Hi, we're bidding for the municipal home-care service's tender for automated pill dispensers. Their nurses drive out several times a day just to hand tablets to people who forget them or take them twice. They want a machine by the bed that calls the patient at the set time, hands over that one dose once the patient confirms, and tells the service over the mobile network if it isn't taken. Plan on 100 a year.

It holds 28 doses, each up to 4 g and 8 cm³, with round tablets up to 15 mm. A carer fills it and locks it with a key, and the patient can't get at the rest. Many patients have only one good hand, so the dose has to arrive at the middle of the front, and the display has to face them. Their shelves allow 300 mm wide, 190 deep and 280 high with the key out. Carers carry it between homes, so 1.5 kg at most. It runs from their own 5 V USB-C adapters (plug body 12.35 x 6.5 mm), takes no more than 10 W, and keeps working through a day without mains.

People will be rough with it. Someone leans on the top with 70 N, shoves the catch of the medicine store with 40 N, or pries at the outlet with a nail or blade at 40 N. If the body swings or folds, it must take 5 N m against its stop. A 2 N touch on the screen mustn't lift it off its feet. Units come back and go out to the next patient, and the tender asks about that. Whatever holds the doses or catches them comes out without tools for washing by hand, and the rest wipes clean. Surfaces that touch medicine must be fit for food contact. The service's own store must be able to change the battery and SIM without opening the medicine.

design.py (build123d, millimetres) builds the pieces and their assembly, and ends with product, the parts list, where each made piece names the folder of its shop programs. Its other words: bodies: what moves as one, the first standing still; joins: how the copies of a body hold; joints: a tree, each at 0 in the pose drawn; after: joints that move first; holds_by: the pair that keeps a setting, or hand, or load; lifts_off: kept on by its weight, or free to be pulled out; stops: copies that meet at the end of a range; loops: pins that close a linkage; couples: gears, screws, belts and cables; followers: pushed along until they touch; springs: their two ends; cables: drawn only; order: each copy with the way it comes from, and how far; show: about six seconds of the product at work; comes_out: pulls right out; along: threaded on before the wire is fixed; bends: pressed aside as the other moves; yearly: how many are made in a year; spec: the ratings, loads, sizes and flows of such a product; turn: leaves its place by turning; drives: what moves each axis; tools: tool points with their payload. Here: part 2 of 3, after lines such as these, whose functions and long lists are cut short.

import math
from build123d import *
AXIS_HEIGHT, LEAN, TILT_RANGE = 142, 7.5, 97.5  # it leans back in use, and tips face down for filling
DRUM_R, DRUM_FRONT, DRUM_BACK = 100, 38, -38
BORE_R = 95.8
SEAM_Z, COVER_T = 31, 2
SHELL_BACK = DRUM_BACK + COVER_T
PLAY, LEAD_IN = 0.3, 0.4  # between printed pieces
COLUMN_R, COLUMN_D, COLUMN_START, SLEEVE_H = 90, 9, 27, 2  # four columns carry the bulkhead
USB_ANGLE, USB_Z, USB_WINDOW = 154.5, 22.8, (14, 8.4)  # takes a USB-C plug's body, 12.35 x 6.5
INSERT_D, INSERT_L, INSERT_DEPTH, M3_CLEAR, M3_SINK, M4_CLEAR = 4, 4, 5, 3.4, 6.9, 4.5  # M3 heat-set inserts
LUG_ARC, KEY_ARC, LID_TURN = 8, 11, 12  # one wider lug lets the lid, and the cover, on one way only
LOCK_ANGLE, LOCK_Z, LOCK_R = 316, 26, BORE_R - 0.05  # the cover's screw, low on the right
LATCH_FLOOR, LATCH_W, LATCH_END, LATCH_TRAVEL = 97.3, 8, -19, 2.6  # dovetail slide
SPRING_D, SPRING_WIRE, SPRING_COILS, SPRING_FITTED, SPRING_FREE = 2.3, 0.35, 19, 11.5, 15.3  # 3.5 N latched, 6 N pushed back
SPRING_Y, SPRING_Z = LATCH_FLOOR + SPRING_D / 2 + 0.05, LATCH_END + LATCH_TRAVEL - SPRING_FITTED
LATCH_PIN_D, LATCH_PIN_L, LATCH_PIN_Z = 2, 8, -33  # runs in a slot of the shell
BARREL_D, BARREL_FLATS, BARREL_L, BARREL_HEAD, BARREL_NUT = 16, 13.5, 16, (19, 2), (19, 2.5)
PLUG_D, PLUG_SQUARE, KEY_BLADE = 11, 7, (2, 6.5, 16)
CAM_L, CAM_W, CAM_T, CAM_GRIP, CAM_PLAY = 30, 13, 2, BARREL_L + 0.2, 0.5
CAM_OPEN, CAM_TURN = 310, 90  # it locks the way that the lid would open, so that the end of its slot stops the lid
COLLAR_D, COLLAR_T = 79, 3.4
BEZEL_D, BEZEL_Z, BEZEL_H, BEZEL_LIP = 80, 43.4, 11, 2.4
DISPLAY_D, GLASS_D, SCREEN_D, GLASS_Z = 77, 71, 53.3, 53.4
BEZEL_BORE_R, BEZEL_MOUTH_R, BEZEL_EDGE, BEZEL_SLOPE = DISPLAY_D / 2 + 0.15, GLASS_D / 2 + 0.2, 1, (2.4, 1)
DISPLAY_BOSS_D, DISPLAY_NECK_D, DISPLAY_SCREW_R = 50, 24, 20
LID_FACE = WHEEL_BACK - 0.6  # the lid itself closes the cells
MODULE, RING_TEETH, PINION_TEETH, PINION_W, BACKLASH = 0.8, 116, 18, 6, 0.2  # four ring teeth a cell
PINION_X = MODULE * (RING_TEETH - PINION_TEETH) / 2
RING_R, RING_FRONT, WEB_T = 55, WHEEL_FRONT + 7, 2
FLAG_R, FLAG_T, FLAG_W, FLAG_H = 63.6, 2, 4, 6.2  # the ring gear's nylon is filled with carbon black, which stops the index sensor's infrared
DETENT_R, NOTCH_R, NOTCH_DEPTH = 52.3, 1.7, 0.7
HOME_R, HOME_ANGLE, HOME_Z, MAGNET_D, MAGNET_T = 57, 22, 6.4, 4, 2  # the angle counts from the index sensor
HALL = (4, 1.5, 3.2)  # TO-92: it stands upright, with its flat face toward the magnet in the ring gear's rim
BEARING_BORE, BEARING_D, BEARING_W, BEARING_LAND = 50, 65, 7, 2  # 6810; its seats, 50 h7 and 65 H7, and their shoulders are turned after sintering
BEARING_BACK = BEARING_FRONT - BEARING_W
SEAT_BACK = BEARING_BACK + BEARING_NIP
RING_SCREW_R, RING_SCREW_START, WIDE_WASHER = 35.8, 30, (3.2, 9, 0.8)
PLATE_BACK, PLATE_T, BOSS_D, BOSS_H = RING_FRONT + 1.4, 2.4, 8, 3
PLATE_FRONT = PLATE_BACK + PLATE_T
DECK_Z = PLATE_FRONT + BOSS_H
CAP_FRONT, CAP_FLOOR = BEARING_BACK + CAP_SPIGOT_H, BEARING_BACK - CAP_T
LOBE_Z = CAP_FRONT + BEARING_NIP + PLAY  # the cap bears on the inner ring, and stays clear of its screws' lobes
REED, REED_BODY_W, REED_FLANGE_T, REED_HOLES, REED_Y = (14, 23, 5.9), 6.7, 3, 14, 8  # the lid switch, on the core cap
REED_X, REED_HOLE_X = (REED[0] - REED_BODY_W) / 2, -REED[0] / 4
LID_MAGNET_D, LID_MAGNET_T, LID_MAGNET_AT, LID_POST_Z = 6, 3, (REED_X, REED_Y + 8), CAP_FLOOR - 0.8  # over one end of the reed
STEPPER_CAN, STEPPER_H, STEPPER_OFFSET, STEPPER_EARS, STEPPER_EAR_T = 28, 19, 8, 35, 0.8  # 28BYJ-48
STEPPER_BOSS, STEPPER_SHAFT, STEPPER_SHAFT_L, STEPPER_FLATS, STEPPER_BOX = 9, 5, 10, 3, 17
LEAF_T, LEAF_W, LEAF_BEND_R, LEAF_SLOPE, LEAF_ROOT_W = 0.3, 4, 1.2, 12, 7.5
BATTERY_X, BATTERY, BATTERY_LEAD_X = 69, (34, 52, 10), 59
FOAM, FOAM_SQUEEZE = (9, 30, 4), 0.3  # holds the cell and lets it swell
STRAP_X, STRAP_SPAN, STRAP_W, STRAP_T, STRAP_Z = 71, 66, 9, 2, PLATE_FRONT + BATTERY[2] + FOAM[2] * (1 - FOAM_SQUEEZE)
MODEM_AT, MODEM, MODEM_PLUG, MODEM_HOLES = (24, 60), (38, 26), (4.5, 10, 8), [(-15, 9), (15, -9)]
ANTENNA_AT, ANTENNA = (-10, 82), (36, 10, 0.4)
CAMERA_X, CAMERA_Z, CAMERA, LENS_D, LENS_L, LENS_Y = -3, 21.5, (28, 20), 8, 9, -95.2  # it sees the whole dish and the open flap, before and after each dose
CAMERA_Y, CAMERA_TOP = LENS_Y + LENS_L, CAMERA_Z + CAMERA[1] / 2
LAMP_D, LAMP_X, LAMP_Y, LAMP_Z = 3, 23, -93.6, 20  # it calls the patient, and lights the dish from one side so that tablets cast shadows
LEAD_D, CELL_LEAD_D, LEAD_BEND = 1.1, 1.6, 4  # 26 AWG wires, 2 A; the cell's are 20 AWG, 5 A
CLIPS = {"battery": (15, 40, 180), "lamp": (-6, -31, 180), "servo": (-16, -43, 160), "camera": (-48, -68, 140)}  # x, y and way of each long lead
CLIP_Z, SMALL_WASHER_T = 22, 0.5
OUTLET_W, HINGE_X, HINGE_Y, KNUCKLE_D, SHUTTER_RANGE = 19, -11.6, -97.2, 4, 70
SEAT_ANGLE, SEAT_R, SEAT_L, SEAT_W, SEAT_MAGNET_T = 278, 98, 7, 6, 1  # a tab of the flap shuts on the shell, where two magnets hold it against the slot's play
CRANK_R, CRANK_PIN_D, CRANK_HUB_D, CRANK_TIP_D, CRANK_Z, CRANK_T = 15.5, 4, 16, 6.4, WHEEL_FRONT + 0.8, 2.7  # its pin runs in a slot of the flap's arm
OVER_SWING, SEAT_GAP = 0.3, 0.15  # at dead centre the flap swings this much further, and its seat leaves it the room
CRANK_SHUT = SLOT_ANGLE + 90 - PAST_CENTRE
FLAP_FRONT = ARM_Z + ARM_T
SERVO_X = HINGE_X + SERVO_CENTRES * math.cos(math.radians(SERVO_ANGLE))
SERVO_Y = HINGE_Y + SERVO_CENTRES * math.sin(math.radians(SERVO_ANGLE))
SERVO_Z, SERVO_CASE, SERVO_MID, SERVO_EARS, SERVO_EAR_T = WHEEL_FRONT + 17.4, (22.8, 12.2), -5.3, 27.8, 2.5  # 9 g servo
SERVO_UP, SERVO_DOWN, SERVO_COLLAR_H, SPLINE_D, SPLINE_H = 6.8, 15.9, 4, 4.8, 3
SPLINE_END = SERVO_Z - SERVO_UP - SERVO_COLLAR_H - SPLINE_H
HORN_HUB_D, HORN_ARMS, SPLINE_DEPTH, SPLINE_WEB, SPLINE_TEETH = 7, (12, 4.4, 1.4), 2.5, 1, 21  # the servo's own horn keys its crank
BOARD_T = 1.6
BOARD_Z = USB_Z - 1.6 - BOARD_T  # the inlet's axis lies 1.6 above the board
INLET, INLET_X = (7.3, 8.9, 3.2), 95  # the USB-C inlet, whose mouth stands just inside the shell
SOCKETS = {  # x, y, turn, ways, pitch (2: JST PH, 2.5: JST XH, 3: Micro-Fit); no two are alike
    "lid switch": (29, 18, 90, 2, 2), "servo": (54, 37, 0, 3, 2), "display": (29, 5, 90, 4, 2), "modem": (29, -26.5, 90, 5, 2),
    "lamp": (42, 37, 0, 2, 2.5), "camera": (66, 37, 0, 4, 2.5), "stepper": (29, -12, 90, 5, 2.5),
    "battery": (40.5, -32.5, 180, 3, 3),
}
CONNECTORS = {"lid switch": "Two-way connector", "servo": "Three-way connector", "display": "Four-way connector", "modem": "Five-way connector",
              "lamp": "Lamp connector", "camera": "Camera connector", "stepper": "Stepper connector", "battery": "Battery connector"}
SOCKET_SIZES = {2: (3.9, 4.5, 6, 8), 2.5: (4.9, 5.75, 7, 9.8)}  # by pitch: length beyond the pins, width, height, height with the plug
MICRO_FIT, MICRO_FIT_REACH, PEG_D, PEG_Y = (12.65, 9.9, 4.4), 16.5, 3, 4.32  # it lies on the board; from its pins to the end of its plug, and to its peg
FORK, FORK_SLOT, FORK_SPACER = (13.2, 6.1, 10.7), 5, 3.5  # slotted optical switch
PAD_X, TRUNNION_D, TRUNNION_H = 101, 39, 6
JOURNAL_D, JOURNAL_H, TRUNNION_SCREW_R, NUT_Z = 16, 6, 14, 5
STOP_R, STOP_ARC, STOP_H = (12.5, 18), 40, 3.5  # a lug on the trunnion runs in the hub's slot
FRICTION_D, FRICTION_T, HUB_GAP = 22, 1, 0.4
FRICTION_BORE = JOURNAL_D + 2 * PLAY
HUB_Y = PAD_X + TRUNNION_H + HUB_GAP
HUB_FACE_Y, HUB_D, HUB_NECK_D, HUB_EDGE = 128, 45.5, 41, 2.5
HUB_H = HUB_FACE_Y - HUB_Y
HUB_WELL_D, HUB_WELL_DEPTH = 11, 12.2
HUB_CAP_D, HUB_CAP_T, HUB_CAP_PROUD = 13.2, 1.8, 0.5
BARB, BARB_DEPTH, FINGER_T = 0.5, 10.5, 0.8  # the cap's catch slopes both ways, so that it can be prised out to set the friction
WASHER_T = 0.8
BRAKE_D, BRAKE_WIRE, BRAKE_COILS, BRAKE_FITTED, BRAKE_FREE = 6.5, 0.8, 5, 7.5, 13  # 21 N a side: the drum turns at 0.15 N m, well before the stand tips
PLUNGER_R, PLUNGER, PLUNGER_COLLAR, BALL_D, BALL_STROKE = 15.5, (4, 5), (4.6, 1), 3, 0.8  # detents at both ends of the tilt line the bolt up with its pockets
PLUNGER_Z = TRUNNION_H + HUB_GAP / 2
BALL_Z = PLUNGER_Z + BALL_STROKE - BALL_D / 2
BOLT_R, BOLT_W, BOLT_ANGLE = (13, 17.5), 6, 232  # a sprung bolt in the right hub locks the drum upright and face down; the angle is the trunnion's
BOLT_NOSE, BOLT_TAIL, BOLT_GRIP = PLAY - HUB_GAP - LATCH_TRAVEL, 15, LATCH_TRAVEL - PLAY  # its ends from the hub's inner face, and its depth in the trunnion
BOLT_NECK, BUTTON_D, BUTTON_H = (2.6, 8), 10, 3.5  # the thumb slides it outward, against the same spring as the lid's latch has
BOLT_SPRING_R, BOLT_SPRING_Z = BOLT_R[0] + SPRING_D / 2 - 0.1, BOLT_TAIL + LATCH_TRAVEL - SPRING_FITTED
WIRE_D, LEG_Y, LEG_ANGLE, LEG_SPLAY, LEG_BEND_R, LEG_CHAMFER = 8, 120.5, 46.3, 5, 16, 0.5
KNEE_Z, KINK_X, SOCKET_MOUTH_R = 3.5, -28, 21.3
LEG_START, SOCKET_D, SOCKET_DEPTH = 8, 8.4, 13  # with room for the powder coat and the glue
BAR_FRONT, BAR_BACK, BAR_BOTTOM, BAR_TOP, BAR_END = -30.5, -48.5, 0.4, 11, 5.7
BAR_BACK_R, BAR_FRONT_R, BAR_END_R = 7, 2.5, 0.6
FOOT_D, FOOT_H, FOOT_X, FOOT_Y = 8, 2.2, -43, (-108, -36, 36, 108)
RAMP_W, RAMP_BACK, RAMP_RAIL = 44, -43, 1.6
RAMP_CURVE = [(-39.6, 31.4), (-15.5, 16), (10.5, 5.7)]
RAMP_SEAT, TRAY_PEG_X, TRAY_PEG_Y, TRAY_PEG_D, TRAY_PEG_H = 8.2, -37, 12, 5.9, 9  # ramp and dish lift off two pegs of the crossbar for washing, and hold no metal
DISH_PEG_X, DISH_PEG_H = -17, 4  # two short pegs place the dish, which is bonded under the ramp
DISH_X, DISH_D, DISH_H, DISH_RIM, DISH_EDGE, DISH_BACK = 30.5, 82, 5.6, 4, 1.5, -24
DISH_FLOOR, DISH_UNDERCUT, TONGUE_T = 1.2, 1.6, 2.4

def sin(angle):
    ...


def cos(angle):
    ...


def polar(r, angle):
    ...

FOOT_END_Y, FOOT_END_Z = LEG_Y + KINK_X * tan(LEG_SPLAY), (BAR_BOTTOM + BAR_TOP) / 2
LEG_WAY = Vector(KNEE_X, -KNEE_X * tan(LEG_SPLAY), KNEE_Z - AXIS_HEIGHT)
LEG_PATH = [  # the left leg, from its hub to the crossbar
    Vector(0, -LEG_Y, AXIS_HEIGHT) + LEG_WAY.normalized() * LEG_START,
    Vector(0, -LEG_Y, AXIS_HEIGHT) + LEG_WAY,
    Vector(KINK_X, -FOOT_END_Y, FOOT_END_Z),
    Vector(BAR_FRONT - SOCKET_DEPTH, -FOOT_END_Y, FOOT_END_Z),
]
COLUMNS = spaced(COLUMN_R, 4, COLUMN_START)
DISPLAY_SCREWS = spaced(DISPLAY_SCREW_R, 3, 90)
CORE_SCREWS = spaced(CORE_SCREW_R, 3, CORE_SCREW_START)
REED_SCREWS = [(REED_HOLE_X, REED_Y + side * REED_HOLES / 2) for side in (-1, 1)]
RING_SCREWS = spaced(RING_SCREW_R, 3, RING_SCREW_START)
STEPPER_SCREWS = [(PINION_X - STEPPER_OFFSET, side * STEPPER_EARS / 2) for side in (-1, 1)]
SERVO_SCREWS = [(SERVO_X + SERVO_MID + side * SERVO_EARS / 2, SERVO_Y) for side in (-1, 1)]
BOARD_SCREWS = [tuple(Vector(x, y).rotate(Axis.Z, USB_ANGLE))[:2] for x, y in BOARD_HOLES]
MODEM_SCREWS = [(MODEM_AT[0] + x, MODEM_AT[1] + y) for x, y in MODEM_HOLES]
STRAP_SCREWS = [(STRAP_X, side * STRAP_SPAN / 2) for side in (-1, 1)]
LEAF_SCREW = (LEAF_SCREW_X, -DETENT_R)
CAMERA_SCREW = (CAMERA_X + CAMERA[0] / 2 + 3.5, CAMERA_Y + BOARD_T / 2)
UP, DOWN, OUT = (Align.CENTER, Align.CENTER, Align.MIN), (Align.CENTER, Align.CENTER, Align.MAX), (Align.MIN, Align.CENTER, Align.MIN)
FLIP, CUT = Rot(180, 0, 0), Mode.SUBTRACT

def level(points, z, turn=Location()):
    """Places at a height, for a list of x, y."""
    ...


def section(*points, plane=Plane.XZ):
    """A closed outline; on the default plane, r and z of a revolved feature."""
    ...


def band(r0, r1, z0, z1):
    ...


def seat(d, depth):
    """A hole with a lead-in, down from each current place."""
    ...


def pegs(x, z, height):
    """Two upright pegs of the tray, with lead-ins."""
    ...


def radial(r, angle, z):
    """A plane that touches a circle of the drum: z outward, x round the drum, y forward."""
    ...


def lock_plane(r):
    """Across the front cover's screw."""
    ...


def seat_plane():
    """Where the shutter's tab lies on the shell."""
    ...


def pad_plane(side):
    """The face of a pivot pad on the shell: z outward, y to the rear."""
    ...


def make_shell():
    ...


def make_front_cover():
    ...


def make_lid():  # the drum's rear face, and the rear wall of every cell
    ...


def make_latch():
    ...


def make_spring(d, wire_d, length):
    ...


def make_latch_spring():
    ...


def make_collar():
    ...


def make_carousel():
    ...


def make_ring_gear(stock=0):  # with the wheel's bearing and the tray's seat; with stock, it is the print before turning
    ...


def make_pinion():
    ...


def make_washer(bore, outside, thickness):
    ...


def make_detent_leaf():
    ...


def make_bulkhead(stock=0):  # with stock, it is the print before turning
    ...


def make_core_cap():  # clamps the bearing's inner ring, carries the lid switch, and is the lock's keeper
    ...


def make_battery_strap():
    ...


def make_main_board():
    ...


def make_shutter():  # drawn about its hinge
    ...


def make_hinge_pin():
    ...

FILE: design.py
def make_servo_crank():  # drawn about the servo's shaft, with its pin along x
    hub, tip, floor, top = CRANK_HUB_D / 2, CRANK_TIP_D / 2, SPLINE_END - SPLINE_WEB, SPLINE_END + SPLINE_DEPTH
    flank = math.degrees(math.acos((hub - tip) / CRANK_R))
    with BuildPart() as crank:
        with BuildSketch(Plane.XY.offset(CRANK_Z)):  # web
            with BuildLine():
                back = CenterArc((0, 0), hub, flank, 360 - 2 * flank)
                nose = CenterArc((CRANK_R, 0), tip, -flank, 2 * flank)
                Line(back @ 1, nose @ 0)
                Line(nose @ 1, back @ 0)
            make_face()
        extrude(amount=CRANK_T, dir=(0, 0, 1))
        with BuildSketch(Plane.XY.offset(CRANK_Z)):  # heel, level with the pin
            Circle(hub)
            with Locations((-HORN_ARMS[1] / 2 - 0.1, 0)):
                Rectangle(hub, CRANK_HUB_D, align=(Align.MAX, Align.CENTER), mode=Mode.INTERSECT)
        extrude(amount=top - CRANK_Z)
        with Locations((CRANK_R, 0, CRANK_Z)):  # pin
            Cylinder(CRANK_PIN_D / 2, FLAP_FRONT + 2 * LEAD_IN - CRANK_Z, align=UP)
        chamfer(crank.edges().group_by(Axis.Z)[-1], LEAD_IN)
        with BuildSketch(Plane.XY.offset(floor)):  # the horn's hub and its two arms
            Circle(HORN_HUB_D / 2 + 0.1)
            Rectangle(HORN_ARMS[1] + 0.2, HORN_ARMS[0] + PLAY)
        extrude(amount=top - floor, mode=CUT)
        with Locations((0, 0, floor)):  # the head of the horn's screw
            Hole(SPLINE_D / 2, floor - CRANK_Z)
    return crank.part


# ======== Pivots and stand


def make_trunnion():
    recess, top = TRUNNION_H + HUB_GAP - FRICTION_T, TRUNNION_H + JOURNAL_H
    with BuildPart() as trunnion:
        revolve(section((M4_CLEAR / 2, 0), (TRUNNION_D / 2, 0), (TRUNNION_D / 2, TRUNNION_H - PLAY), (TRUNNION_D / 2 - PLAY, TRUNNION_H), (FRICTION_D / 2 + PLAY, TRUNNION_H),
                        (FRICTION_D / 2 + PLAY, recess), (JOURNAL_D / 2, recess), (JOURNAL_D / 2, top - 0.8), (JOURNAL_D / 2 - 0.8, top), (M4_CLEAR / 2, top)), Axis.Z)
        with BuildSketch():  # traps the M4 lock nut
            RegularPolygon(3.6, 6, major_radius=False)
        extrude(amount=NUT_Z + 5, mode=CUT)
        with Locations((-TRUNNION_SCREW_R, 0, TRUNNION_H), (TRUNNION_SCREW_R, 0, TRUNNION_H)):
            CounterBoreHole(M3_CLEAR / 2, 3.1, INSERT_L, TRUNNION_H)
        revolve(band(*STOP_R, TRUNNION_H, TRUNNION_H + STOP_H).rotate(Axis.Z, 90 - STOP_ARC / 2), Axis.Z, STOP_ARC)  # stop lug
        with Locations((0, -PLUNGER_R, TRUNNION_H)):  # the ball plunger's seat
            CounterBoreHole(PLUNGER[0] / 2, (PLUNGER_COLLAR[0] + PLAY) / 2, PLUNGER_COLLAR[1] + TRUNNION_H - PLUNGER_Z, TRUNNION_H)
        with Locations(*(Rot(0, 0, BOLT_ANGLE - tilt) * Pos(sum(BOLT_R) / 2, 0, TRUNNION_H) for tilt in (0, TILT_RANGE))):  # rectangular pockets for the bolt
            Box(BOLT_R[1] - BOLT_R[0] + 2 * PLAY, BOLT_W + 2 * PLAY, BOLT_GRIP, align=DOWN, mode=CUT)
    return trunnion.part


def make_friction_washer():
    return make_washer(FRICTION_BORE, FRICTION_D, FRICTION_T)


def make_pivot_spring():
    return make_spring(BRAKE_D, BRAKE_WIRE, BRAKE_FITTED)


def make_left_hub():  # z outward, x forward, y up
    bore = JOURNAL_D / 2 + PLAY
    with BuildPart() as hub:
        with BuildSketch(Plane.XZ) as outline:
            with BuildLine():
                Polyline((0, 0), (HUB_NECK_D / 2 - PLAY, 0), (HUB_NECK_D / 2, PLAY), (HUB_D / 2, HUB_H - 5), (HUB_D / 2, HUB_H), (0, HUB_H), close=True)
            make_face()
            fillet(outline.vertices().group_by(Axis.Y)[-1].sort_by(Axis.X)[-1], HUB_EDGE)
        revolve(axis=Axis.Z)
        well, recess = HUB_H - HUB_WELL_DEPTH, HUB_H + HUB_CAP_PROUD - HUB_CAP_T
        revolve(section((0, 0), (bore + LEAD_IN, 0), (bore, LEAD_IN), (bore, JOURNAL_H + HUB_GAP), (M4_CLEAR / 2, JOURNAL_H + HUB_GAP), (M4_CLEAR / 2, well),
                        (HUB_WELL_D / 2, well), (HUB_WELL_D / 2, recess), (HUB_CAP_D / 2 + PLAY, recess), (HUB_CAP_D / 2 + PLAY, HUB_H), (0, HUB_H)), Axis.Z, mode=CUT)
        groove, wall = HUB_H + HUB_CAP_PROUD - BARB_DEPTH + 0.15, HUB_WELL_D / 2 + BARB + 0.2
        revolve(section((0, groove + BARB), (HUB_WELL_D / 2, groove + BARB), (wall, groove - 0.2), (wall, groove - 1.4), (0, groove - 1.4)), Axis.Z, mode=CUT)  # takes the cap's barbs
        slot = band(STOP_R[0] - HUB_GAP, STOP_R[1] + HUB_GAP, 0, STOP_H).rotate(Axis.Z, 180 + LEAN - TILT_RANGE - STOP_ARC / 2)
        revolve(slot, Axis.Z, TILT_RANGE + STOP_ARC, mode=CUT)  # the lug's slot ends the tilt both ways
        dimple = BALL_Z - TRUNNION_H - HUB_GAP + BALL_D / 2 / sin(45) + 0.02
        with Locations(*(polar(PLUNGER_R, LEAN - tilt) for tilt in (0, TILT_RANGE))):  # the ball drops in at both ends
            Cone(dimple, 0, dimple, align=UP, mode=CUT)
        way = Vector(LEG_WAY.X, LEG_WAY.Z, -LEG_WAY.Y).normalized()
        with Locations(Plane(Vector(0, 0, LEG_Y - HUB_Y) + way * LEG_START, z_dir=way)):  # the leg's socket
            Cylinder(SOCKET_D / 2, HUB_D / 2, align=UP, mode=CUT)
            with Locations((0, 0, SOCKET_MOUTH_R - LEG_START)):  # its mouth is chamfered
                Cone(SOCKET_D / 2, SOCKET_D / 2 + 2, 4, align=UP, mode=CUT)
        mark = section(polar(HUB_D / 2 - 7, 90 + LEAN), polar(HUB_D / 2, 84 + LEAN), polar(HUB_D / 2, 96 + LEAN), plane=Plane.XY.offset(HUB_H))
        extrude(mark, amount=1, dir=(0, 0, -1), mode=CUT)  # index of the working position
    return hub.part


def make_right_hub():
    left = make_left_hub()
    with BuildPart() as hub:
        mirror(left, Plane.XZ)
        with Locations(Rot(0, 0, BOLT_ANGLE + 90 - LEAN) * Pos(BOLT_R[0] - PLAY, 0)):  # the bolt's guide, and the slit for its neck
            Box(BOLT_R[1] - BOLT_R[0] + 2 * PLAY, BOLT_W + 2 * PLAY, BOLT_TAIL + LATCH_TRAVEL, align=OUT, mode=CUT)
            Box(HUB_D / 2, BOLT_NECK[0] + 2 * LEAD_IN, BOLT_TAIL + LATCH_TRAVEL, align=OUT, mode=CUT)
    return hub.part


def make_tilt_bolt():  # z outward from the hub's inner face, x away from the pivot
    seat_r = HUB_D / 2 + LEAD_IN
    with BuildPart() as bolt:
        with Locations((BOLT_R[0], 0, BOLT_NOSE)):
            Box(BOLT_R[1] - BOLT_R[0], BOLT_W, BOLT_TAIL - BOLT_NOSE, align=OUT)
        chamfer(bolt.edges().group_by(Axis.Z)[0] + bolt.edges().group_by(Axis.Z)[-1].filter_by(Axis.X), PLAY)
        with Locations((BOLT_R[1], 0, BOLT_TAIL - BOLT_NECK[1])):  # neck
            Box(seat_r - BOLT_R[1], *BOLT_NECK, align=OUT)
        with Locations(Pos(seat_r, 0, BOLT_TAIL - BOLT_NECK[1] / 2) * Rot(0, 90, 0)):  # thumb button
            Cylinder(BUTTON_D / 2, BUTTON_H, align=UP)
        fillet(bolt.edges().sort_by(Axis.X)[-1], 1)
        with Locations((BOLT_R[0], 0, BOLT_SPRING_Z)):  # the spring's channel
            Box(SPRING_D + 0.1, SPRING_D + 0.5, SPRING_FITTED, align=OUT, mode=CUT)
    return bolt.part


def make_hub_cap():  # z = 0 is its face
    plug, tip, end = HUB_WELL_D / 2 - 0.15, HUB_WELL_D / 2 + BARB, -BARB_DEPTH - 1
    with BuildPart() as cap:
        revolve(section((0, 0), (HUB_CAP_D / 2 - PLAY, 0), (HUB_CAP_D / 2, -PLAY), (HUB_CAP_D / 2, -HUB_CAP_T), (plug, -HUB_CAP_T), (plug, tip - plug - BARB_DEPTH),
                        (tip, -BARB_DEPTH), (plug, end), (plug - FINGER_T, end), (plug - FINGER_T, -HUB_CAP_T), (0, -HUB_CAP_T)), Axis.Z)
        with PolarLocations(0, 3, 0, 180), Locations((0, 0, -HUB_CAP_T)):  # slits leave six spring fingers
            Box(HUB_CAP_D, 1.2, BARB_DEPTH, align=DOWN, mode=CUT)
    return cap.part


def make_left_leg():
    with BuildPart() as leg:
        with BuildLine() as path:
            FilletPolyline(*LEG_PATH, radius=LEG_BEND_R)
        with BuildSketch(Plane(LEG_PATH[0], z_dir=LEG_WAY)):
            Circle(WIRE_D / 2)
        sweep(path=path.wire())
        chamfer([edge for end in leg.faces().filter_by(GeomType.PLANE) for edge in end.edges()], LEG_CHAMFER)
    return leg.part


def make_right_leg():
    left = make_left_leg()
    with BuildPart() as leg:
        mirror(left, Plane.XZ)
    return leg.part


def make_crossbar():
    with BuildPart() as bar:
        with BuildSketch(Plane.XZ) as outline:
            with Locations((BAR_BACK, BAR_BOTTOM)):
                Rectangle(BAR_FRONT - BAR_BACK, BAR_TOP - BAR_BOTTOM, align=Align.MIN)
            fillet(outline.vertices().group_by(Axis.Y)[-1].sort_by(Axis.X)[0], BAR_BACK_R)
            fillet(outline.vertices().group_by(Axis.Y)[-1].sort_by(Axis.X)[-1], BAR_FRONT_R)
        extrude(amount=FOOT_END_Y + BAR_END, both=True)
        fillet([edge for end in bar.faces().filter_by(Axis.Y) for edge in end.edges().sort_by(Axis.Z)[1:]], BAR_END_R)
        with Locations(*(Pos(BAR_FRONT, side * FOOT_END_Y, FOOT_END_Z) * Rot(0, 90, 0) for side in (-1, 1))):  # the legs' sockets
            seat(SOCKET_D, SOCKET_DEPTH)
        with BuildSketch(Plane.YZ.offset(BAR_FRONT)):  # their roofs slope, and hold the glue
            with Locations(*((side * FOOT_END_Y, FOOT_END_Z + SOCKET_D / 2 * sin(40)) for side in (-1, 1))):
                Trapezoid(SOCKET_D * cos(40) - 0.1, SOCKET_D / 2 * (1 - sin(40)) + 0.1, 50, align=(Align.CENTER, Align.MIN))
        extrude(amount=-SOCKET_DEPTH, mode=CUT)
        with Locations((0, 0, RAMP_SEAT)):  # the ramp's seat
            Box(2 * (LEAD_IN - RAMP_BACK), RAMP_W + 2 * LEAD_IN, BAR_TOP - RAMP_SEAT + 1, align=UP, mode=CUT)
        add(pegs(TRAY_PEG_X, RAMP_SEAT, TRAY_PEG_H))
        with Locations(*((FOOT_X, y, FOOT_H) for y in FOOT_Y)):  # recesses for the feet
            Cylinder(FOOT_D / 2 + 0.2, FOOT_H, align=DOWN, mode=CUT)
    return bar.part


def ramp_section(y, sunk):
    """The ramp from the side; its slide lies lower than the rails by sunk."""
    top, middle, lip = RAMP_CURVE
    with BuildSketch(Plane.XZ.offset(y)) as sketch:
        with BuildLine():
            ThreePointArc(top, (middle[0], middle[1] - sunk), (lip[0], lip[1] - sunk / 3))
            Polyline((lip[0], lip[1] - sunk / 3), (lip[0], TONGUE_T), (BAR_FRONT + 0.2 + RAMP_SEAT - TONGUE_T, TONGUE_T), (BAR_FRONT + 0.2, RAMP_SEAT),
                     (RAMP_BACK, RAMP_SEAT), (RAMP_BACK, top[1] - 2))
            RadiusArc((RAMP_BACK, top[1] - 2), top, 2.4)
        make_face()
    return sketch.sketch


def make_ramp():
    edge, sunk = RAMP_W / 2, 2.4
    stations = [(edge, 0), (edge - RAMP_RAIL, 0), (edge - RAMP_RAIL - sunk, sunk)]
    with BuildPart() as ramp:
        loft([ramp_section(y, s) for y, s in [*stations, *((-y, s) for y, s in reversed(stations))]], ruled=True)
        for x, z, height in ((TRAY_PEG_X, RAMP_SEAT, TRAY_PEG_H), (DISH_PEG_X, TONGUE_T, DISH_PEG_H)):  # for the pegs of crossbar and dish
            with Locations(*level([(x, -TRAY_PEG_Y), (x, TRAY_PEG_Y)], z, FLIP)):
                seat(TRAY_PEG_D + 2 * PLAY, height + 1)
    return ramp.part


def make_dish():  # drawn about its centre
    r = DISH_D / 2
    lip, wall, brim = r - DISH_RIM, r - DISH_RIM + DISH_UNDERCUT, DISH_H - 0.8
    with BuildPart() as dish:
        with BuildSketch(Plane.XZ) as outline:
            with BuildLine():
                Polyline((0, DISH_FLOOR), (0, 0), (r - 1, 0), (r, 1), (r, DISH_H), (lip, DISH_H), (lip, brim), (wall, brim - DISH_UNDERCUT),
                         (wall, DISH_FLOOR + LEAD_IN), (wall - LEAD_IN, DISH_FLOOR), close=True)
            make_face()
            fillet(outline.vertices().group_by(Axis.Y)[-1].sort_by(Axis.X)[-1], DISH_EDGE)
        revolve(axis=Axis.Z)
        with Locations((DISH_BACK - DISH_X, 0, TONGUE_T)):  # a tongue runs under the ramp, and the rim opens for it
            Box(RAMP_CURVE[-1][0] - DISH_BACK, RAMP_W, TONGUE_T, align=(Align.MIN, Align.CENTER, Align.MAX))
            Box(DISH_X - DISH_BACK, RAMP_W + 0.4, DISH_H, align=(Align.MIN, Align.CENTER, Align.MIN), mode=CUT)
        add(pegs(DISH_PEG_X - DISH_X, TONGUE_T, DISH_PEG_H))
    return dish.part


# ======== Bought units


def make_display():
    back, shoulder = DRUM_FRONT + COLLAR_T, BEZEL_Z + BEZEL_H - BEZEL_LIP
    with BuildPart() as display:
        revolve(section((0, DRUM_FRONT - 1.5), (DISPLAY_NECK_D / 2, DRUM_FRONT - 1.5), (DISPLAY_NECK_D / 2, DRUM_FRONT + 0.1), (DISPLAY_BOSS_D / 2, DRUM_FRONT + 0.1),
                        (DISPLAY_BOSS_D / 2, back), (DISPLAY_D / 2, back), (DISPLAY_D / 2, shoulder - 0.5), (DISPLAY_D / 2 - 0.5, shoulder), (GLASS_D / 2, shoulder),
                        (GLASS_D / 2, GLASS_Z), (SCREEN_D / 2, GLASS_Z), (SCREEN_D / 2, shoulder), (0, shoulder)), Axis.Z)
        with Locations(*level(DISPLAY_SCREWS, DRUM_FRONT)):
            Cylinder(1.5, 6, align=UP, mode=CUT)
        with Locations((0, 0, DRUM_FRONT - 1.5)):  # its 4-way socket
            Box(10, 4.5, 3, align=UP, mode=CUT)
    return display.part


def make_screen():
    with BuildPart() as screen:
        with Locations((0, 0, GLASS_Z)):
            Cylinder(SCREEN_D / 2, GLASS_Z - (BEZEL_Z + BEZEL_H - BEZEL_LIP), align=DOWN)
    return screen.part


def make_bezel():  # the display's turning ring
    shoulder = BEZEL_H - BEZEL_LIP
    with BuildPart() as bezel:
        revolve(section((BEZEL_BORE_R + PLAY, 0), (BEZEL_D / 2 - PLAY, 0), (BEZEL_D / 2, PLAY), (BEZEL_D / 2, BEZEL_H), (BEZEL_MOUTH_R + BEZEL_SLOPE[0], BEZEL_H),
                        (BEZEL_MOUTH_R, BEZEL_H - BEZEL_SLOPE[1]), (BEZEL_MOUTH_R, shoulder), (BEZEL_BORE_R, shoulder), (BEZEL_BORE_R, PLAY)), Axis.Z)
        fillet(bezel.edges().filter_by(GeomType.CIRCLE).group_by(Axis.Z)[-1].sort_by(SortBy.RADIUS)[-1], BEZEL_EDGE)
    return bezel.part


def make_stepper():
    with BuildPart() as motor:
        with Locations((0, -STEPPER_OFFSET, 0)):
            Cylinder(STEPPER_CAN / 2, STEPPER_H, align=DOWN)
        fillet(motor.edges().group_by(Axis.Z)[0], 0.8)
        with BuildSketch():
            with Locations((0, -STEPPER_OFFSET)):
                SlotOverall(STEPPER_EARS + 7, 7)
                with GridLocations(STEPPER_EARS, 0, 2, 1):
                    Circle(2.1, mode=CUT)
        extrude(amount=-STEPPER_EAR_T)
        Cylinder(STEPPER_BOSS / 2, 1.5, align=UP)
        Cylinder(STEPPER_SHAFT / 2 + 0.05, 12, mode=CUT)
    return motor.part


def make_stepper_cover():
    with BuildPart() as cover:
        with Locations((0, -STEPPER_OFFSET - STEPPER_BOX, 1 - STEPPER_H)):
            Box(14.6, STEPPER_BOX, STEPPER_H - 2.5, align=(Align.CENTER, Align.MIN, Align.MIN))
        fillet(cover.edges().filter_by(Axis.Z), 1)
        with Locations((0, -STEPPER_OFFSET, 0)):
            Cylinder(STEPPER_CAN / 2, STEPPER_H, align=DOWN, mode=CUT)
    return cover.part


def make_stepper_shaft():
    with BuildPart() as shaft:
        with Locations((0, 0, STEPPER_SHAFT_L)):
            Cylinder(STEPPER_SHAFT / 2, STEPPER_SHAFT_L + 5.5, align=DOWN)
            chamfer(shaft.edges().sort_by(Axis.Z)[-1], PLAY)
            with GridLocations(0, STEPPER_FLATS + STEPPER_SHAFT, 1, 2):
                Box(STEPPER_SHAFT, STEPPER_SHAFT, PINION_W, align=DOWN, mode=CUT)
    return shaft.part


def make_servo():
    with BuildPart() as case:
        with Locations((SERVO_MID, 0, SERVO_UP)):
            Box(*SERVO_CASE, SERVO_UP + SERVO_DOWN, align=DOWN)
        fillet(case.edges().filter_by(Axis.Z), 0.6)
        with BuildSketch():
            with Locations((SERVO_MID, 0)):
                RectangleRounded(32.3, SERVO_CASE[1], 1)
                with GridLocations(SERVO_EARS, 0, 2, 1):
                    Circle(1, mode=CUT)
        extrude(amount=SERVO_EAR_T)
        for x, d in ((0, 11.6), (-6.6, 5.6)):  # covers of the gear train
            with Locations((x, 0, SERVO_UP)):
                Cylinder(d / 2, SERVO_COLLAR_H, align=UP)
        with Locations((0, 0, SERVO_UP + SERVO_COLLAR_H)):
            Hole(SPLINE_D / 2 + 0.2, 2)
    return case.part


def make_servo_output():
    with BuildPart() as output:
        with Locations((0, 0, SERVO_Z - SPLINE_END)):
            Cylinder(SPLINE_D / 2, SPLINE_H + 2, align=DOWN)
            chamfer(output.edges().sort_by(Axis.Z)[-1], 0.15)
            with PolarLocations(SPLINE_D / 2, SPLINE_TEETH):
                Box(0.5, 0.3, SPLINE_H - 0.4, align=DOWN, mode=CUT)
            Hole(1, SPLINE_H + 1)
    return output.part


def make_servo_horn():  # z = 0 is the end of the spline
    with BuildPart() as horn:
        with Locations((0, 0, SPLINE_WEB)):
            Cylinder(HORN_HUB_D / 2, SPLINE_WEB + SPLINE_DEPTH, align=DOWN)
            Box(*HORN_ARMS, align=DOWN)
        Cylinder(SPLINE_D / 2, SPLINE_DEPTH, align=DOWN, mode=CUT)
        with PolarLocations(SPLINE_D / 2, SPLINE_TEETH):
            Box(0.4, 0.26, SPLINE_DEPTH, align=DOWN)
        Hole(1.1, SPLINE_WEB)
    return horn.part


def make_bearing_inner_ring():
    bore = BEARING_BORE / 2
    with BuildPart() as ring:
        revolve(band(bore, bore + 2.6, 0, BEARING_W), Axis.Z)
        chamfer(ring.edges().filter_by(GeomType.CIRCLE).group_by(SortBy.RADIUS)[0], PLAY)
    return ring.part

def make_bearing_outer_ring():
    rim = BEARING_D / 2
    with BuildPart() as ring:
        revolve(band(rim - 2.6, rim, 0, BEARING_W), Axis.Z)
        chamfer(ring.edges().filter_by(GeomType.CIRCLE).group_by(SortBy.RADIUS)[-1], PLAY)
        revolve(band(BEARING_BORE / 2 + 2.65, rim - 2.6, LEAD_IN, BEARING_W - LEAD_IN), Axis.Z)  # balls and shields
    return ring.part


def make_lock_barrel():  # z = 0 is the lid's outer face
    with BuildPart() as barrel:
        Cylinder(BARREL_D / 2, BARREL_L, align=DOWN)
        Box(BARREL_D, BARREL_FLATS, 2 * BARREL_L, mode=Mode.INTERSECT)
        Cylinder(BARREL_HEAD[0] / 2, BARREL_HEAD[1], align=UP)
        chamfer(barrel.edges().group_by(Axis.Z)[-1], 0.8)
        Hole(PLUG_D / 2 + 0.05, BARREL_L)
    return barrel.part


def make_lock_plug():
    with BuildPart() as plug:
        with Locations((0, 0, BARREL_HEAD[1])):
            Cylinder(PLUG_D / 2, BARREL_HEAD[1] + CAM_GRIP, align=DOWN)
            Box(KEY_BLADE[0] + PLAY, KEY_BLADE[1] + PLAY, KEY_BLADE[2], align=DOWN, mode=CUT)  # keyway
        with Locations((0, 0, -CAM_GRIP)):  # the square that drives the cam, and its thread
            Box(PLUG_SQUARE, PLUG_SQUARE, CAM_T - PLAY, align=DOWN)
            Hole(2, CAM_T)
    return plug.part


def make_lock_cam():
    with BuildPart() as cam:
        with BuildSketch():
            Circle(CAM_W / 2)
            Rectangle(CAM_L, CAM_W, align=(Align.MIN, Align.CENTER))
            fillet(vertices().group_by(Axis.X)[-1], 3)
            Rectangle(PLUG_SQUARE + 0.1, PLUG_SQUARE + 0.1, mode=CUT)
        extrude(amount=-CAM_T)
    return cam.part


def make_lock_nut():
    with BuildPart() as nut:
        with BuildSketch():
            RegularPolygon(BARREL_NUT[0] / 2, 6, major_radius=False)
            Circle(BARREL_D / 2, mode=CUT)
        extrude(amount=-BARREL_NUT[1])
    return nut.part


def make_key():  # z = 0 is the plug's face
    thickness, width, length = KEY_BLADE
    with BuildPart() as key:
        with BuildSketch(Plane.YZ):
            Rectangle(width, length, align=(Align.CENTER, Align.MAX))
            Rectangle(width + 4, 6, align=(Align.CENTER, Align.MIN))
            with Locations((0, 14)):
                Circle(11)
            with Locations((0, 20)):
                Circle(2.5, mode=CUT)
            with Locations(*((width / 2 + 0.4, -4 - 2.5 * k) for k in range(4))):  # cuts for the wafers
                RegularPolygon(1.5, 4, mode=CUT)
        extrude(amount=thickness / 2, both=True)
    return key.part


def make_plunger():  # z = 0 is its collar's face
    with BuildPart() as plunger:
        Cylinder(PLUNGER[0] / 2, PLUNGER[1], align=DOWN)
        chamfer(plunger.edges().sort_by(Axis.Z)[0], PLAY)
        Cylinder(PLUNGER_COLLAR[0] / 2, PLUNGER_COLLAR[1], align=DOWN)
        Hole(BALL_D / 2 + 0.05, PLUNGER[1] - 0.5)
    return plunger.part


def make_plunger_ball():
    with BuildPart() as ball:
        Sphere(BALL_D / 2)
    return ball.part


def make_lid_switch():
    with BuildPart() as switch:
        Box(REED[0], REED[1], REED_FLANGE_T, align=DOWN)
        with Locations((REED_X, 0, 0)):  # the reed lies along y
            Box(REED_BODY_W, REED[1], REED[2], align=DOWN)
        with Locations((REED_HOLE_X, 0)), GridLocations(0, REED_HOLES, 1, 2):
            Hole(1.6, REED_FLANGE_T)
    return switch.part


def make_battery():
    with BuildPart() as cell:
        Box(*BATTERY, align=UP)
        fillet(cell.edges().filter_by(Axis.Y), 3)
    return cell.part


def make_foam_pad():  # at its free thickness
    with BuildPart() as pad:
        Box(*FOAM, align=DOWN)
    return pad.part


def make_modem():
    with BuildPart() as modem:
        Box(*MODEM, BOARD_T, align=UP)
        with Locations(*MODEM_HOLES):
            Hole(1.6, BOARD_T)
        for x, y, size in ((-2, 2, (16, 18, 2.4)), (12.5, 3, (11, 12, 1.4)), (-15, -6, MODEM_PLUG), (-8, 12, (2, 2, 2))):  # radio, SIM holder, plug, aerial socket
            with Locations((x, y, BOARD_T)):
                Box(*size, align=UP)
    return modem.part


def make_antenna():
    with BuildPart() as antenna:
        Box(*ANTENNA, align=UP)
    return antenna.part


def make_camera():  # z = 0 is its board's front; it looks along z
    with BuildPart() as camera:
        Box(*CAMERA, BOARD_T, align=DOWN)
        Box(LENS_D + 2, LENS_D + 2, 4, align=UP)  # lens and holder
        Cylinder(LENS_D / 2, LENS_L, align=UP)
        with Locations((0, 0, LENS_L)):
            Hole(LENS_D / 4, 0.5)
        with Locations((0, 1, -BOARD_T)):  # JPEG chip
            Box(12, 12, 1.6, align=DOWN)
        with Locations((3 - CAMERA[0] / 2, 5.5, 0)):  # its lead's plug
            Box(6, 7.5, 3, align=UP)
    return camera.part


def make_index_sensor():
    with BuildPart() as fork:
        Box(FORK[0] - 1, FORK[1] - 1, FORK_SPACER, align=UP)  # spacer over its four legs
        with Locations((0, 0, FORK_SPACER)):
            Box(*FORK, align=UP)
        with Locations((0, 0, FORK_SPACER + 2.5)):
            Box(FORK_SLOT, FORK[1], FORK[2], align=UP, mode=CUT)
    return fork.part


def make_home_sensor():
    legs = BOARD_Z - HOME_Z - HALL[2] / 2
    with BuildPart() as sensor:
        Box(HALL[0] + 0.4, HALL[1] + 0.9, legs, align=UP)  # spacer over its three legs
        with Locations((0, 0, legs)):
            Box(*HALL, align=UP)
    return sensor.part


def make_power_inlet():  # z = 0 is the board; its mouth is at x = 0
    length, width, height = INLET
    with BuildPart() as inlet:
        with BuildSketch(Plane.YZ):
            with Locations((0, height / 2)):
                RectangleRounded(width, height, 1.2)
        extrude(amount=-length)
        with BuildSketch(Plane.YZ):  # the mouth, round its tongue
            with Locations((0, height / 2)):
                RectangleRounded(width - 0.6, height - 0.6, 0.9)
                Rectangle(6.7, 0.7, mode=CUT)
        extrude(amount=1 - length, mode=CUT)
    return inlet.part


def make_lamp():
    with BuildPart() as lamp:
        Cylinder(1.9, 1, align=UP)
        Cylinder(LAMP_D / 2, 3.7, align=UP)
        with Locations((0, 0, 3.7)):
            Sphere(LAMP_D / 2)
        with GridLocations(2.5, 0, 2, 1):
            Box(0.5, 0.5, 4, align=DOWN)
    return lamp.part


def make_socket(ways, pitch):
    """A keyed wire-to-board socket with its plug in it."""
    ends, width, height, mated = SOCKET_SIZES[pitch]
    with BuildPart() as socket:
        Box((ways - 1) * pitch + ends, width, height, align=UP)
        Box((ways - 1) * pitch + ends - 1.3, width - 1.1, mated, align=UP)
        with Locations((0, -width / 2, 2)):
            Box(1.2, 1, mated, align=UP, mode=CUT)
    return socket.part


def make_battery_connector():
    """A latching socket that lies on the board, with its plug in it; the wires leave along y."""
    width, length, height = MICRO_FIT
    with BuildPart() as socket:
        with Locations((0, -1, 0)):
            Box(width, length, height, align=(Align.CENTER, Align.MIN, Align.MIN))
        with Locations((0, 0, 0.2)):
            Box(width - 2.8, MICRO_FIT_REACH, height - 0.4, align=(Align.CENTER, Align.MIN, Align.MIN))
        with Locations((0, length - 1, height - 0.2)):  # latch
            Box(3.4, 11, 2.8, align=UP)
        with Locations((0, PEG_Y, 0)):
            Cylinder(PEG_D / 2 - 0.1, BOARD_T + 1, align=DOWN)
    return socket.part


# ======== Standard parts


def make_screw(d, length, head_d, head_h, edge, key=0):
    """A screw with a cylindrical or rounded head, and a hexagon socket or else a cross recess."""
    with BuildPart() as screw:
        Cylinder(head_d / 2, head_h, align=UP)
        fillet(screw.edges().sort_by(Axis.Z)[-1], edge)
        Cylinder(d / 2, length, align=DOWN)
        chamfer(screw.edges().sort_by(Axis.Z)[0], 0.12 * d)
        with BuildSketch(Plane.XY.offset(head_h)):
            if key:
                RegularPolygon(key / 2, 6, major_radius=False)
            else:
                Rectangle(d, d / 4)
                Rectangle(d / 4, d)
        extrude(amount=-0.55 * head_h, mode=CUT)
    return screw.part


def make_countersunk_screw(length):
    with BuildPart() as screw:
        revolve(section((0, 0), (3.35, 0), (1.5, -1.85), (1.5, 0.3 - length), (1.2, -length), (0, -length)), Axis.Z)
        with BuildSketch():
            RegularPolygon(1, 6, major_radius=False)
        extrude(amount=-1.3, mode=CUT)
    return screw.part


def make_pivot_nut():
    with BuildPart() as nut:
        with BuildSketch():
            RegularPolygon(3.5, 6, major_radius=False)
        extrude(amount=3.2)
        with Locations((0, 0, 3.2)):
            Cone(3.3, 2.8, 1.8, align=UP)
        Hole(2, 5)
    return nut.part


def make_insert():
    with BuildPart() as insert_:
        revolve(band(1.5, INSERT_D / 2, -INSERT_L, 0), Axis.Z)
    return insert_.part


def make_pin(d, length):
    with BuildPart() as pin:
        Cylinder(d / 2, length, align=UP)
        chamfer(pin.edges().filter_by(GeomType.CIRCLE), min(d, length) / 10)
    return pin.part


def make_foot():
    with BuildPart() as foot:
        Cone(FOOT_D / 2 - 0.65, FOOT_D / 2, FOOT_H, align=DOWN)
    return foot.part


# ======== Places

DRUM = Pos(0, 0, AXIS_HEIGHT) * Rot(0, -LEAN, 0) * Location(Plane.YZ)
BOARD = DRUM * Rot(0, 0, USB_ANGLE) * Pos(0, 0, BOARD_Z)
STEPPER = DRUM * Pos(PINION_X, 0, PLATE_FRONT) * Rot(0, 0, 90) * FLIP
SERVO = DRUM * Pos(SERVO_X, SERVO_Y, SERVO_Z) * FLIP
SERVO_TURN = DRUM * Pos(SERVO_X, SERVO_Y, 0) * Rot(0, 0, CRANK_SHUT)
SPLINE = SERVO_TURN * Rot(0, 0, 90)  # the horn's arms lie across the crank
CAM_LOCK = DRUM * Pos(0, 0, DRUM_BACK) * Rot(0, 0, CAM_OPEN) * FLIP
PIVOTS = [DRUM * Location(pad_plane(side)) for side in (-1, 1)]
BOLT = PIVOTS[1] * Pos(0, 0, HUB_Y - PAD_X) * Rot(0, 0, BOLT_ANGLE)
WELL_Z = HUB_FACE_Y - HUB_WELL_DEPTH - PAD_X  # where the pivot spring's washer lies, from the pad
TRUNNION_SCREWS = [pivot * Pos(side * TRUNNION_SCREW_R, 0, 0) for pivot in PIVOTS for side in (-1, 1)]


def in_drum(points, z, turn=Location()):
    return [DRUM * place for place in level(points, z, turn)]


def on_board(socket):
    x, y, turn, _, _ = SOCKETS[socket]
    return BOARD * Pos(x, y, BOARD_T) * Rot(0, 0, turn)


if __name__ == "__main__":
    insert_, button_screw, ear_screw = make_insert(), make_screw(3, 6, 5.7, 1.65, 1.3, 2), make_screw(2, 7, 3.8, 1.5, 0.8)
    long_screw, core_screw, pivot_screw = make_screw(3, 8, 5.7, 1.65, 1.3, 2), make_screw(3, 10, 5.7, 1.65, 1.3, 2), make_screw(4, 20, 7.6, 2.2, 1.8, 2.5)
    trunnion, friction_washer, hub_cap, foot = make_trunnion(), make_friction_washer(), make_hub_cap(), make_foot()
    pivot_nut, pivot_spring, plunger, plunger_ball = make_pivot_nut(), make_pivot_spring(), make_plunger(), make_plunger_ball()
    washer, small_washer, wide_washer = make_washer(4.3, 9, WASHER_T), make_washer(3.2, 7, SMALL_WASHER_T), make_washer(*WIDE_WASHER)
    seat_magnet, latch_spring = make_pin(MAGNET_D, SEAT_MAGNET_T), make_latch_spring()
    assembly = Compound(children=[
        make_crossbar(),  # Crossbar-1
        make_left_leg(),  # Left leg-1
        make_right_leg(),  # Right leg-1
        Pos(0, -HUB_Y, AXIS_HEIGHT) * Rot(90, 0, 0) * make_left_hub(),  # Left hub-1
        Pos(0, HUB_Y, AXIS_HEIGHT) * Rot(-90, 0, 0) * make_right_hub(),  # Right hub-1
        BOLT * make_tilt_bolt(),  # Tilt bolt-1
        *[pivot * Pos(0, 0, HUB_FACE_Y + HUB_CAP_PROUD - PAD_X) * hub_cap for pivot in PIVOTS],  # Hub cap
        *[pivot * Pos(0, 0, WELL_Z) * washer for pivot in PIVOTS],  # Pivot washer
        make_ramp(),  # Ramp-1
        Pos(DISH_X, 0, 0) * make_dish(),  # Dish-1
        *[Pos(FOOT_X, y, FOOT_H) * foot for y in FOOT_Y],  # Foot
        DRUM * make_shell(),  # Shell-1
        *[place * insert_ for place in TRUNNION_SCREWS],  # Shell insert
        *[pivot * trunnion for pivot in PIVOTS],  # Trunnion
        *[place * Pos(0, 0, TRUNNION_H - INSERT_L) * button_screw for place in TRUNNION_SCREWS],  # Trunnion screw
        *[pivot * Pos(0, 0, NUT_Z + 5) * FLIP * pivot_nut for pivot in PIVOTS],  # Pivot nut
        *[pivot * Pos(0, 0, TRUNNION_H + HUB_GAP - FRICTION_T) * friction_washer for pivot in PIVOTS],  # Friction washer
        *[pivot * Pos(0, 0, WELL_Z + WASHER_T) * pivot_spring for pivot in PIVOTS],  # Pivot spring
        *[pivot * Pos(0, 0, WELL_Z + WASHER_T + BRAKE_FITTED) * pivot_screw for pivot in PIVOTS],  # Pivot screw
        *[pivot * Pos(0, -PLUNGER_R, PLUNGER_Z) * plunger for pivot in PIVOTS],  # Plunger
        *[pivot * Pos(0, -PLUNGER_R, BALL_Z) * plunger_ball for pivot in PIVOTS],  # Plunger ball
        DRUM * make_front_cover(),  # Front cover-1
        DRUM * Location(lock_plane(LOCK_R - 0.05)) * insert_,  # Cover insert-1
        DRUM * Location(lock_plane(DRUM_R - 0.1)) * make_countersunk_screw(8),  # Cover screw-1
        DRUM * Pos(0, 0, DRUM_FRONT) * make_collar(),  # Collar-1
        DRUM * make_display(),  # Display-1
        DRUM * make_screen(),  # Screen-1
        DRUM * Pos(0, 0, BEZEL_Z) * make_bezel(),  # Bezel-1
        *[place * button_screw for place in in_drum(DISPLAY_SCREWS, DRUM_FRONT - COVER_T, FLIP)],  # Display screw
        DRUM * Pos(LAMP_X, LAMP_Y + 1, LAMP_Z) * Rot(90, 0, 0) * make_lamp(),  # Signal lamp-1
        DRUM * make_bulkhead(),  # Bulkhead-1
        *[place * insert_ for place in in_drum(COLUMNS, PLATE_FRONT + SLEEVE_H, FLIP)],  # Column insert
        *[place * long_screw for place in in_drum(COLUMNS, PLATE_BACK, FLIP)],  # Column screw
        *[place * insert_ for place in in_drum(BOARD_SCREWS, BOARD_Z) + in_drum([*MODEM_SCREWS, LEAF_SCREW], DECK_Z) + in_drum(STEPPER_SCREWS, PLATE_FRONT)
          + in_drum(STRAP_SCREWS, STRAP_Z) + in_drum([CAMERA_SCREW], CAMERA_TOP)],  # Bulkhead insert
        *[place * insert_ for place in in_drum(CORE_SCREWS, LOBE_Z, FLIP)],  # Core insert
        STEPPER * make_stepper(),  # Stepper-1
        STEPPER * make_stepper_cover(),  # Stepper cover-1
        STEPPER * make_stepper_shaft(),  # Stepper shaft-1
        *[place * small_washer for place in in_drum(STEPPER_SCREWS, PLATE_FRONT + STEPPER_EAR_T)],  # Stepper washer
        *[place * button_screw for place in in_drum(STEPPER_SCREWS, PLATE_FRONT + STEPPER_EAR_T + SMALL_WASHER_T)],  # Stepper screw
        DRUM * Pos(PINION_X, 0, PLATE_FRONT - STEPPER_SHAFT_L) * make_pinion(),  # Pinion-1
        SERVO * make_servo(),  # Servo-1
        SPLINE * Pos(0, 0, SERVO_Z) * FLIP * make_servo_output(),  # Servo output-1
        SPLINE * Pos(0, 0, SPLINE_END) * FLIP * make_servo_horn(),  # Servo horn-1
        *[place * ear_screw for place in in_drum(SERVO_SCREWS, SERVO_Z)],  # Servo screw
        SERVO_TURN * make_servo_crank(),  # Servo crank-1
        SPLINE * Pos(0, 0, SPLINE_END - SPLINE_WEB) * FLIP * make_screw(2, 4, 4, 1.6, 0.8),  # Spline screw-1
        DRUM * Pos(HINGE_X, HINGE_Y, 0) * make_shutter(),  # Shutter-1
        *[DRUM * Location(seat_plane().offset(z)) * seat_magnet for z in (0.1, -0.1 - SEAT_GAP - SEAT_MAGNET_T)],  # Seat magnet
        DRUM * Pos(HINGE_X, HINGE_Y, SHELL_BACK + PLAY) * make_hinge_pin(),  # Hinge pin-1
        DRUM * Pos(0, -DETENT_R, DECK_Z) * make_detent_leaf(),  # Detent leaf-1
        DRUM * Pos(*LEAF_SCREW, DECK_Z + LEAF_T) * small_washer,  # Leaf washer-1
        DRUM * Pos(*LEAF_SCREW, DECK_Z + LEAF_T + SMALL_WASHER_T) * button_screw,  # Leaf screw-1
        BOARD * make_main_board(),  # Main board-1
        BOARD * Pos(FLAG_R, 0, 0) * FLIP * make_index_sensor(),  # Index sensor-1
        BOARD * Pos(*polar(HOME_R, HOME_ANGLE), 0) * Rot(0, 0, HOME_ANGLE + 90) * FLIP * make_home_sensor(),  # Home sensor-1
        BOARD * Pos(INLET_X, 0, BOARD_T) * make_power_inlet(),  # Power inlet-1
        on_board("lid switch") * make_socket(*SOCKETS["lid switch"][3:]),  # Two-way connector-1
        on_board("servo") * make_socket(*SOCKETS["servo"][3:]),  # Three-way connector-1
        on_board("display") * make_socket(*SOCKETS["display"][3:]),  # Four-way connector-1
        on_board("modem") * make_socket(*SOCKETS["modem"][3:]),  # Five-way connector-1
        on_board("lamp") * make_socket(*SOCKETS["lamp"][3:]),  # Lamp connector-1
        on_board("camera") * make_socket(*SOCKETS["camera"][3:]),  # Camera connector-1
        on_board("stepper") * make_socket(*SOCKETS["stepper"][3:]),  # Stepper connector-1
        on_board("battery") * make_battery_connector(),  # Battery connector-1
        DRUM * Pos(*MODEM_AT, DECK_Z) * make_modem(),  # Modem-1
        DRUM * Pos(*ANTENNA_AT, PLATE_FRONT) * make_antenna(),  # Antenna-1
        DRUM * Pos(CAMERA_X, CAMERA_Y, CAMERA_Z) * Rot(90, 0, 0) * make_camera(),  # Dish camera-1
        DRUM * Pos(*CAMERA_SCREW, CAMERA_TOP) * wide_washer,  # Camera washer-1
        DRUM * Pos(*CAMERA_SCREW, CAMERA_TOP + WIDE_WASHER[2]) * button_screw,  # Camera screw-1
        *[place * button_screw for place in in_drum(BOARD_SCREWS, BOARD_Z + BOARD_T) + in_drum(MODEM_SCREWS, DECK_Z + BOARD_T)],  # Board screw
        DRUM * Pos(BATTERY_X, 0, PLATE_FRONT) * make_battery(),  # Battery-1
        DRUM * Pos(STRAP_X, 0, STRAP_Z) * make_foam_pad(),  # Foam pad-1
        DRUM * Pos(STRAP_X, 0, STRAP_Z) * Rot(0, 0, 90) * make_battery_strap(),  # Battery strap-1
        *[place * button_screw for place in in_drum(STRAP_SCREWS, STRAP_Z + STRAP_T)],  # Strap screw
        DRUM * Pos(0, 0, BEARING_BACK) * make_bearing_inner_ring(),  # Bearing inner ring-1
        DRUM * Pos(0, 0, BEARING_BACK) * make_bearing_outer_ring(),  # Bearing outer ring-1
        DRUM * make_core_cap(),  # Core cap-1
        *[place * core_screw for place in in_drum(CORE_SCREWS, CAP_FLOOR, FLIP)],  # Core screw
        *[place * insert_ for place in in_drum(REED_SCREWS, CAP_FRONT)],  # Cap insert
        DRUM * Pos(0, REED_Y, CAP_FRONT) * FLIP * make_lid_switch(),  # Lid switch-1
        *[place * long_screw for place in in_drum(REED_SCREWS, CAP_FRONT + REED_FLANGE_T)],  # Switch screw
        DRUM * make_carousel(),  # Carousel-1
        DRUM * make_ring_gear(),  # Ring gear-1
        *[place * insert_ for place in in_drum(RING_SCREWS, SEAT_BACK, FLIP)],  # Ring insert
        *[place * wide_washer for place in in_drum(RING_SCREWS, BEARING_BACK, FLIP)],  # Ring washer
        *[place * button_screw for place in in_drum(RING_SCREWS, BEARING_BACK - WIDE_WASHER[2], FLIP)],  # Ring screw
        DRUM * Location(radial(RING_R - MAGNET_T - 0.1, USB_ANGLE + HOME_ANGLE, HOME_Z)) * make_pin(MAGNET_D, MAGNET_T),  # Home magnet-1
        DRUM * make_latch(),  # Latch-1
        DRUM * Pos(0, SPRING_Y, SPRING_Z) * latch_spring,  # Latch spring-1
        BOLT * Pos(BOLT_SPRING_R, 0, BOLT_SPRING_Z) * latch_spring,  # Latch spring-2
        DRUM * Pos(0, BORE_R + 0.1, LATCH_PIN_Z) * Rot(-90, 0, 0) * make_pin(LATCH_PIN_D, LATCH_PIN_L),  # Latch pin-1
        DRUM * make_lid(),  # Lid-1
        DRUM * Pos(*LID_MAGNET_AT, LID_POST_Z - LID_MAGNET_T) * make_pin(LID_MAGNET_D, LID_MAGNET_T),  # Lid magnet-1
        CAM_LOCK * make_lock_barrel(),  # Lock barrel-1
        CAM_LOCK * Pos(0, 0, DRUM_BACK - LID_FACE) * make_lock_nut(),  # Lock nut-1
        CAM_LOCK * make_lock_plug(),  # Lock plug-1
        CAM_LOCK * Pos(0, 0, -CAM_GRIP) * make_lock_cam(),  # Lock cam-1
        CAM_LOCK * Pos(0, 0, -CAM_GRIP - CAM_T) * FLIP * make_screw(4, 3.5, 10, 2.4, 1.2),  # Cam screw-1
        CAM_LOCK * Pos(0, 0, BARREL_HEAD[1]) * make_key(),  # Key-1
    ])


# ======== Product

FRONT, TOP, RIGHT = (tuple((DRUM * Pos(*way)).position - DRUM.position) for way in ((0, 0, 1), (0, 1, 0), (1, 0, 0)))
REAR, LEFT = (tuple(-Vector(way)) for way in (FRONT, RIGHT))


def at(x, y, z):
    """A point of the drum, in the product's frame."""
    return tuple((DRUM * Pos(x, y, z)).position)


def copies(name, *numbers):
    """copies("Foot", 4): all four; copies("Foot", 3, 4): the third to the fourth."""
    return [f"{name}-{n}" for n in range(numbers[0] if len(numbers) > 1 else 1, numbers[-1] + 1)]


def put(what, way=None, travel=30, **more):
    return {"put": [what] if isinstance(what, str) else what, **({"from": way, "travel": travel} if way else {}), **more}


def made(folder, material, finish="white plastic", **more):
    return {"folder": folder, "material": material, "finish": finish, **more}


def unit(name, material, finish, grams, **more):
    return {"bought": name, "material": material, "finish": finish, "grams": grams, **more}


def thread(male, d, pitch, start, end):
    return {"male": male, "d": d, "pitch": pitch, "from": start, "to": end}


def outward(angle):
    """Along a radius of the drum."""
    return tuple(Vector(at(*polar(1, angle), 0)) - DRUM.position)


def on_pivot(n, y, z):
    """A point of the left (1) or right (2) pivot."""
    return tuple((PIVOTS[n - 1] * Pos(0, y, z)).position)


def on_bolt(z):
    """A point on the axis of the tilt bolt's spring."""
    return tuple((BOLT * Pos(BOLT_SPRING_R, 0, z)).position)


def wire(d, colour, *stops):
    """A wire inside the drum, through points with their directions."""
    return {"d": d, "finish": f"{colour} plastic", "through": [["drum", at(*point), tuple(Vector(at(*way)) - DRUM.position)] for point, way in stops]}


def lead(socket, colours, spread, *stops, d=LEAD_D):
    """A lead's wires side by side, their colours from pin 1 on: from a unit's terminals, which lie spread apart, to a plug on the main board."""
    x, y, turn, ways, pitch = SOCKETS[socket]
    pins = Vector(x, y, BOARD_Z + BOARD_T).rotate(Axis.Z, USB_ANGLE)
    row, across = Vector(*polar(pitch, USB_ANGLE + turn)), Vector(*polar(1, USB_ANGLE + turn + 90))
    if pitch in SOCKET_SIZES:  # an upright plug
        plug = pins + Vector(0, 0, SOCKET_SIZES[pitch][-1])
        toward = across * math.copysign(1, across.dot(plug - Vector(stops[-1][0])))
        ends = ((plug + (Vector(0, 0, 1) - toward) * LEAD_BEND, tuple(toward)), (plug, (0, 0, -1)))
    else:
        ends = ((pins + across * MICRO_FIT_REACH + Vector(0, 0, MICRO_FIT[2] / 2), tuple(-across)),)
    sides = [row for _ in ends]
    for side in (*(Vector(-way[1], way[0]).normalized() * (d + 0.1) for _, way in stops[:0:-1]), Vector(spread)):
        sides.insert(0, side if side.dot(sides[0]) > 0 else -side)
    return [wire(d, colour, *((Vector(point) + side * (k - (ways - 1) / 2), way) for (point, way), side in zip((*stops, *ends), sides)))
            for k, colour in enumerate(colours.split())]


def clip(name):
    """Where a lead passes through its clip."""
    x, y, way = CLIPS[name]
    return (x, y, CLIP_Z), (*polar(1, way), 0)


STEPPER_NAME = "small geared stepper 5 V, 1:64, can 28 mm, shaft 5 mm"
SERVO_NAME = "hobby servo micro 9 g, plastic gears, 0.15 N m"
DISPLAY_NAME = "round knob display 2.1 inch, 480 x 480, fixed face with capacitive touch, 80 mm turning ring with encoder, serial, 5 V 1 W"
BEARING_NAME = "ball bearing 6810-ZZ, 50 x 65 x 7, shielded"
LOCK_NAME = "cam lock 16 x 16, 2 keys, keyed different, quarter turn"
PLUNGER_NAME = "press-in ball plunger 4 x 5 with collar, stainless, 2.5 to 6 N"
WIDE_WASHER_NAME = "large or penny washer ISO7093 M3, 9 x 0.8, zinc steel"
MOTOR_VOLTS, MESH_YIELD = 4.6, 0.9  # behind the inlet's diode
STEPPER_TORQUE, STEPPER_SPEED = 0.034 * MOTOR_VOLTS / 5, 60  # N m, degrees a second
SERVO_TORQUE, SERVO_SPEED = 0.15 * MOTOR_VOLTS / 4.8, 500 * MOTOR_VOLTS / 4.8
WHEEL_RATIO = RING_TEETH / PINION_TEETH
UNLOCK = {"at": at(0, 0, 0), "axis": REAR, "angle": LID_TURN}
TOWARD_LOCK, TOWARD_SEAT = outward(LOCK_ANGLE), outward(SEAT_ANGLE)
SIDES = ((1, "Left", LEFT), (2, "Right", RIGHT))
PLUGS = [f"{name}-1" for name in CONNECTORS.values()]
TOWARD_KNEE = [tuple(Vector(LEG_WAY.X, -side * LEG_WAY.Y, LEG_WAY.Z).normalized()) for side in (-1, 1)]

product = {
    "name": "Upright drum pill dispenser",
    "yearly": 100,
    "pieces": {
        "Crossbar": made("crossbar", "PETG"),
        "Left leg": made("left_leg", "structural steel S355", "white paint"),
        "Right leg": made("right_leg", "structural steel S355", "white paint"),
        "Left hub": made("left_hub", "PA12"),
        "Right hub": made("right_hub", "PA12"),
        "Tilt bolt": made("tilt_bolt", "PA12"),
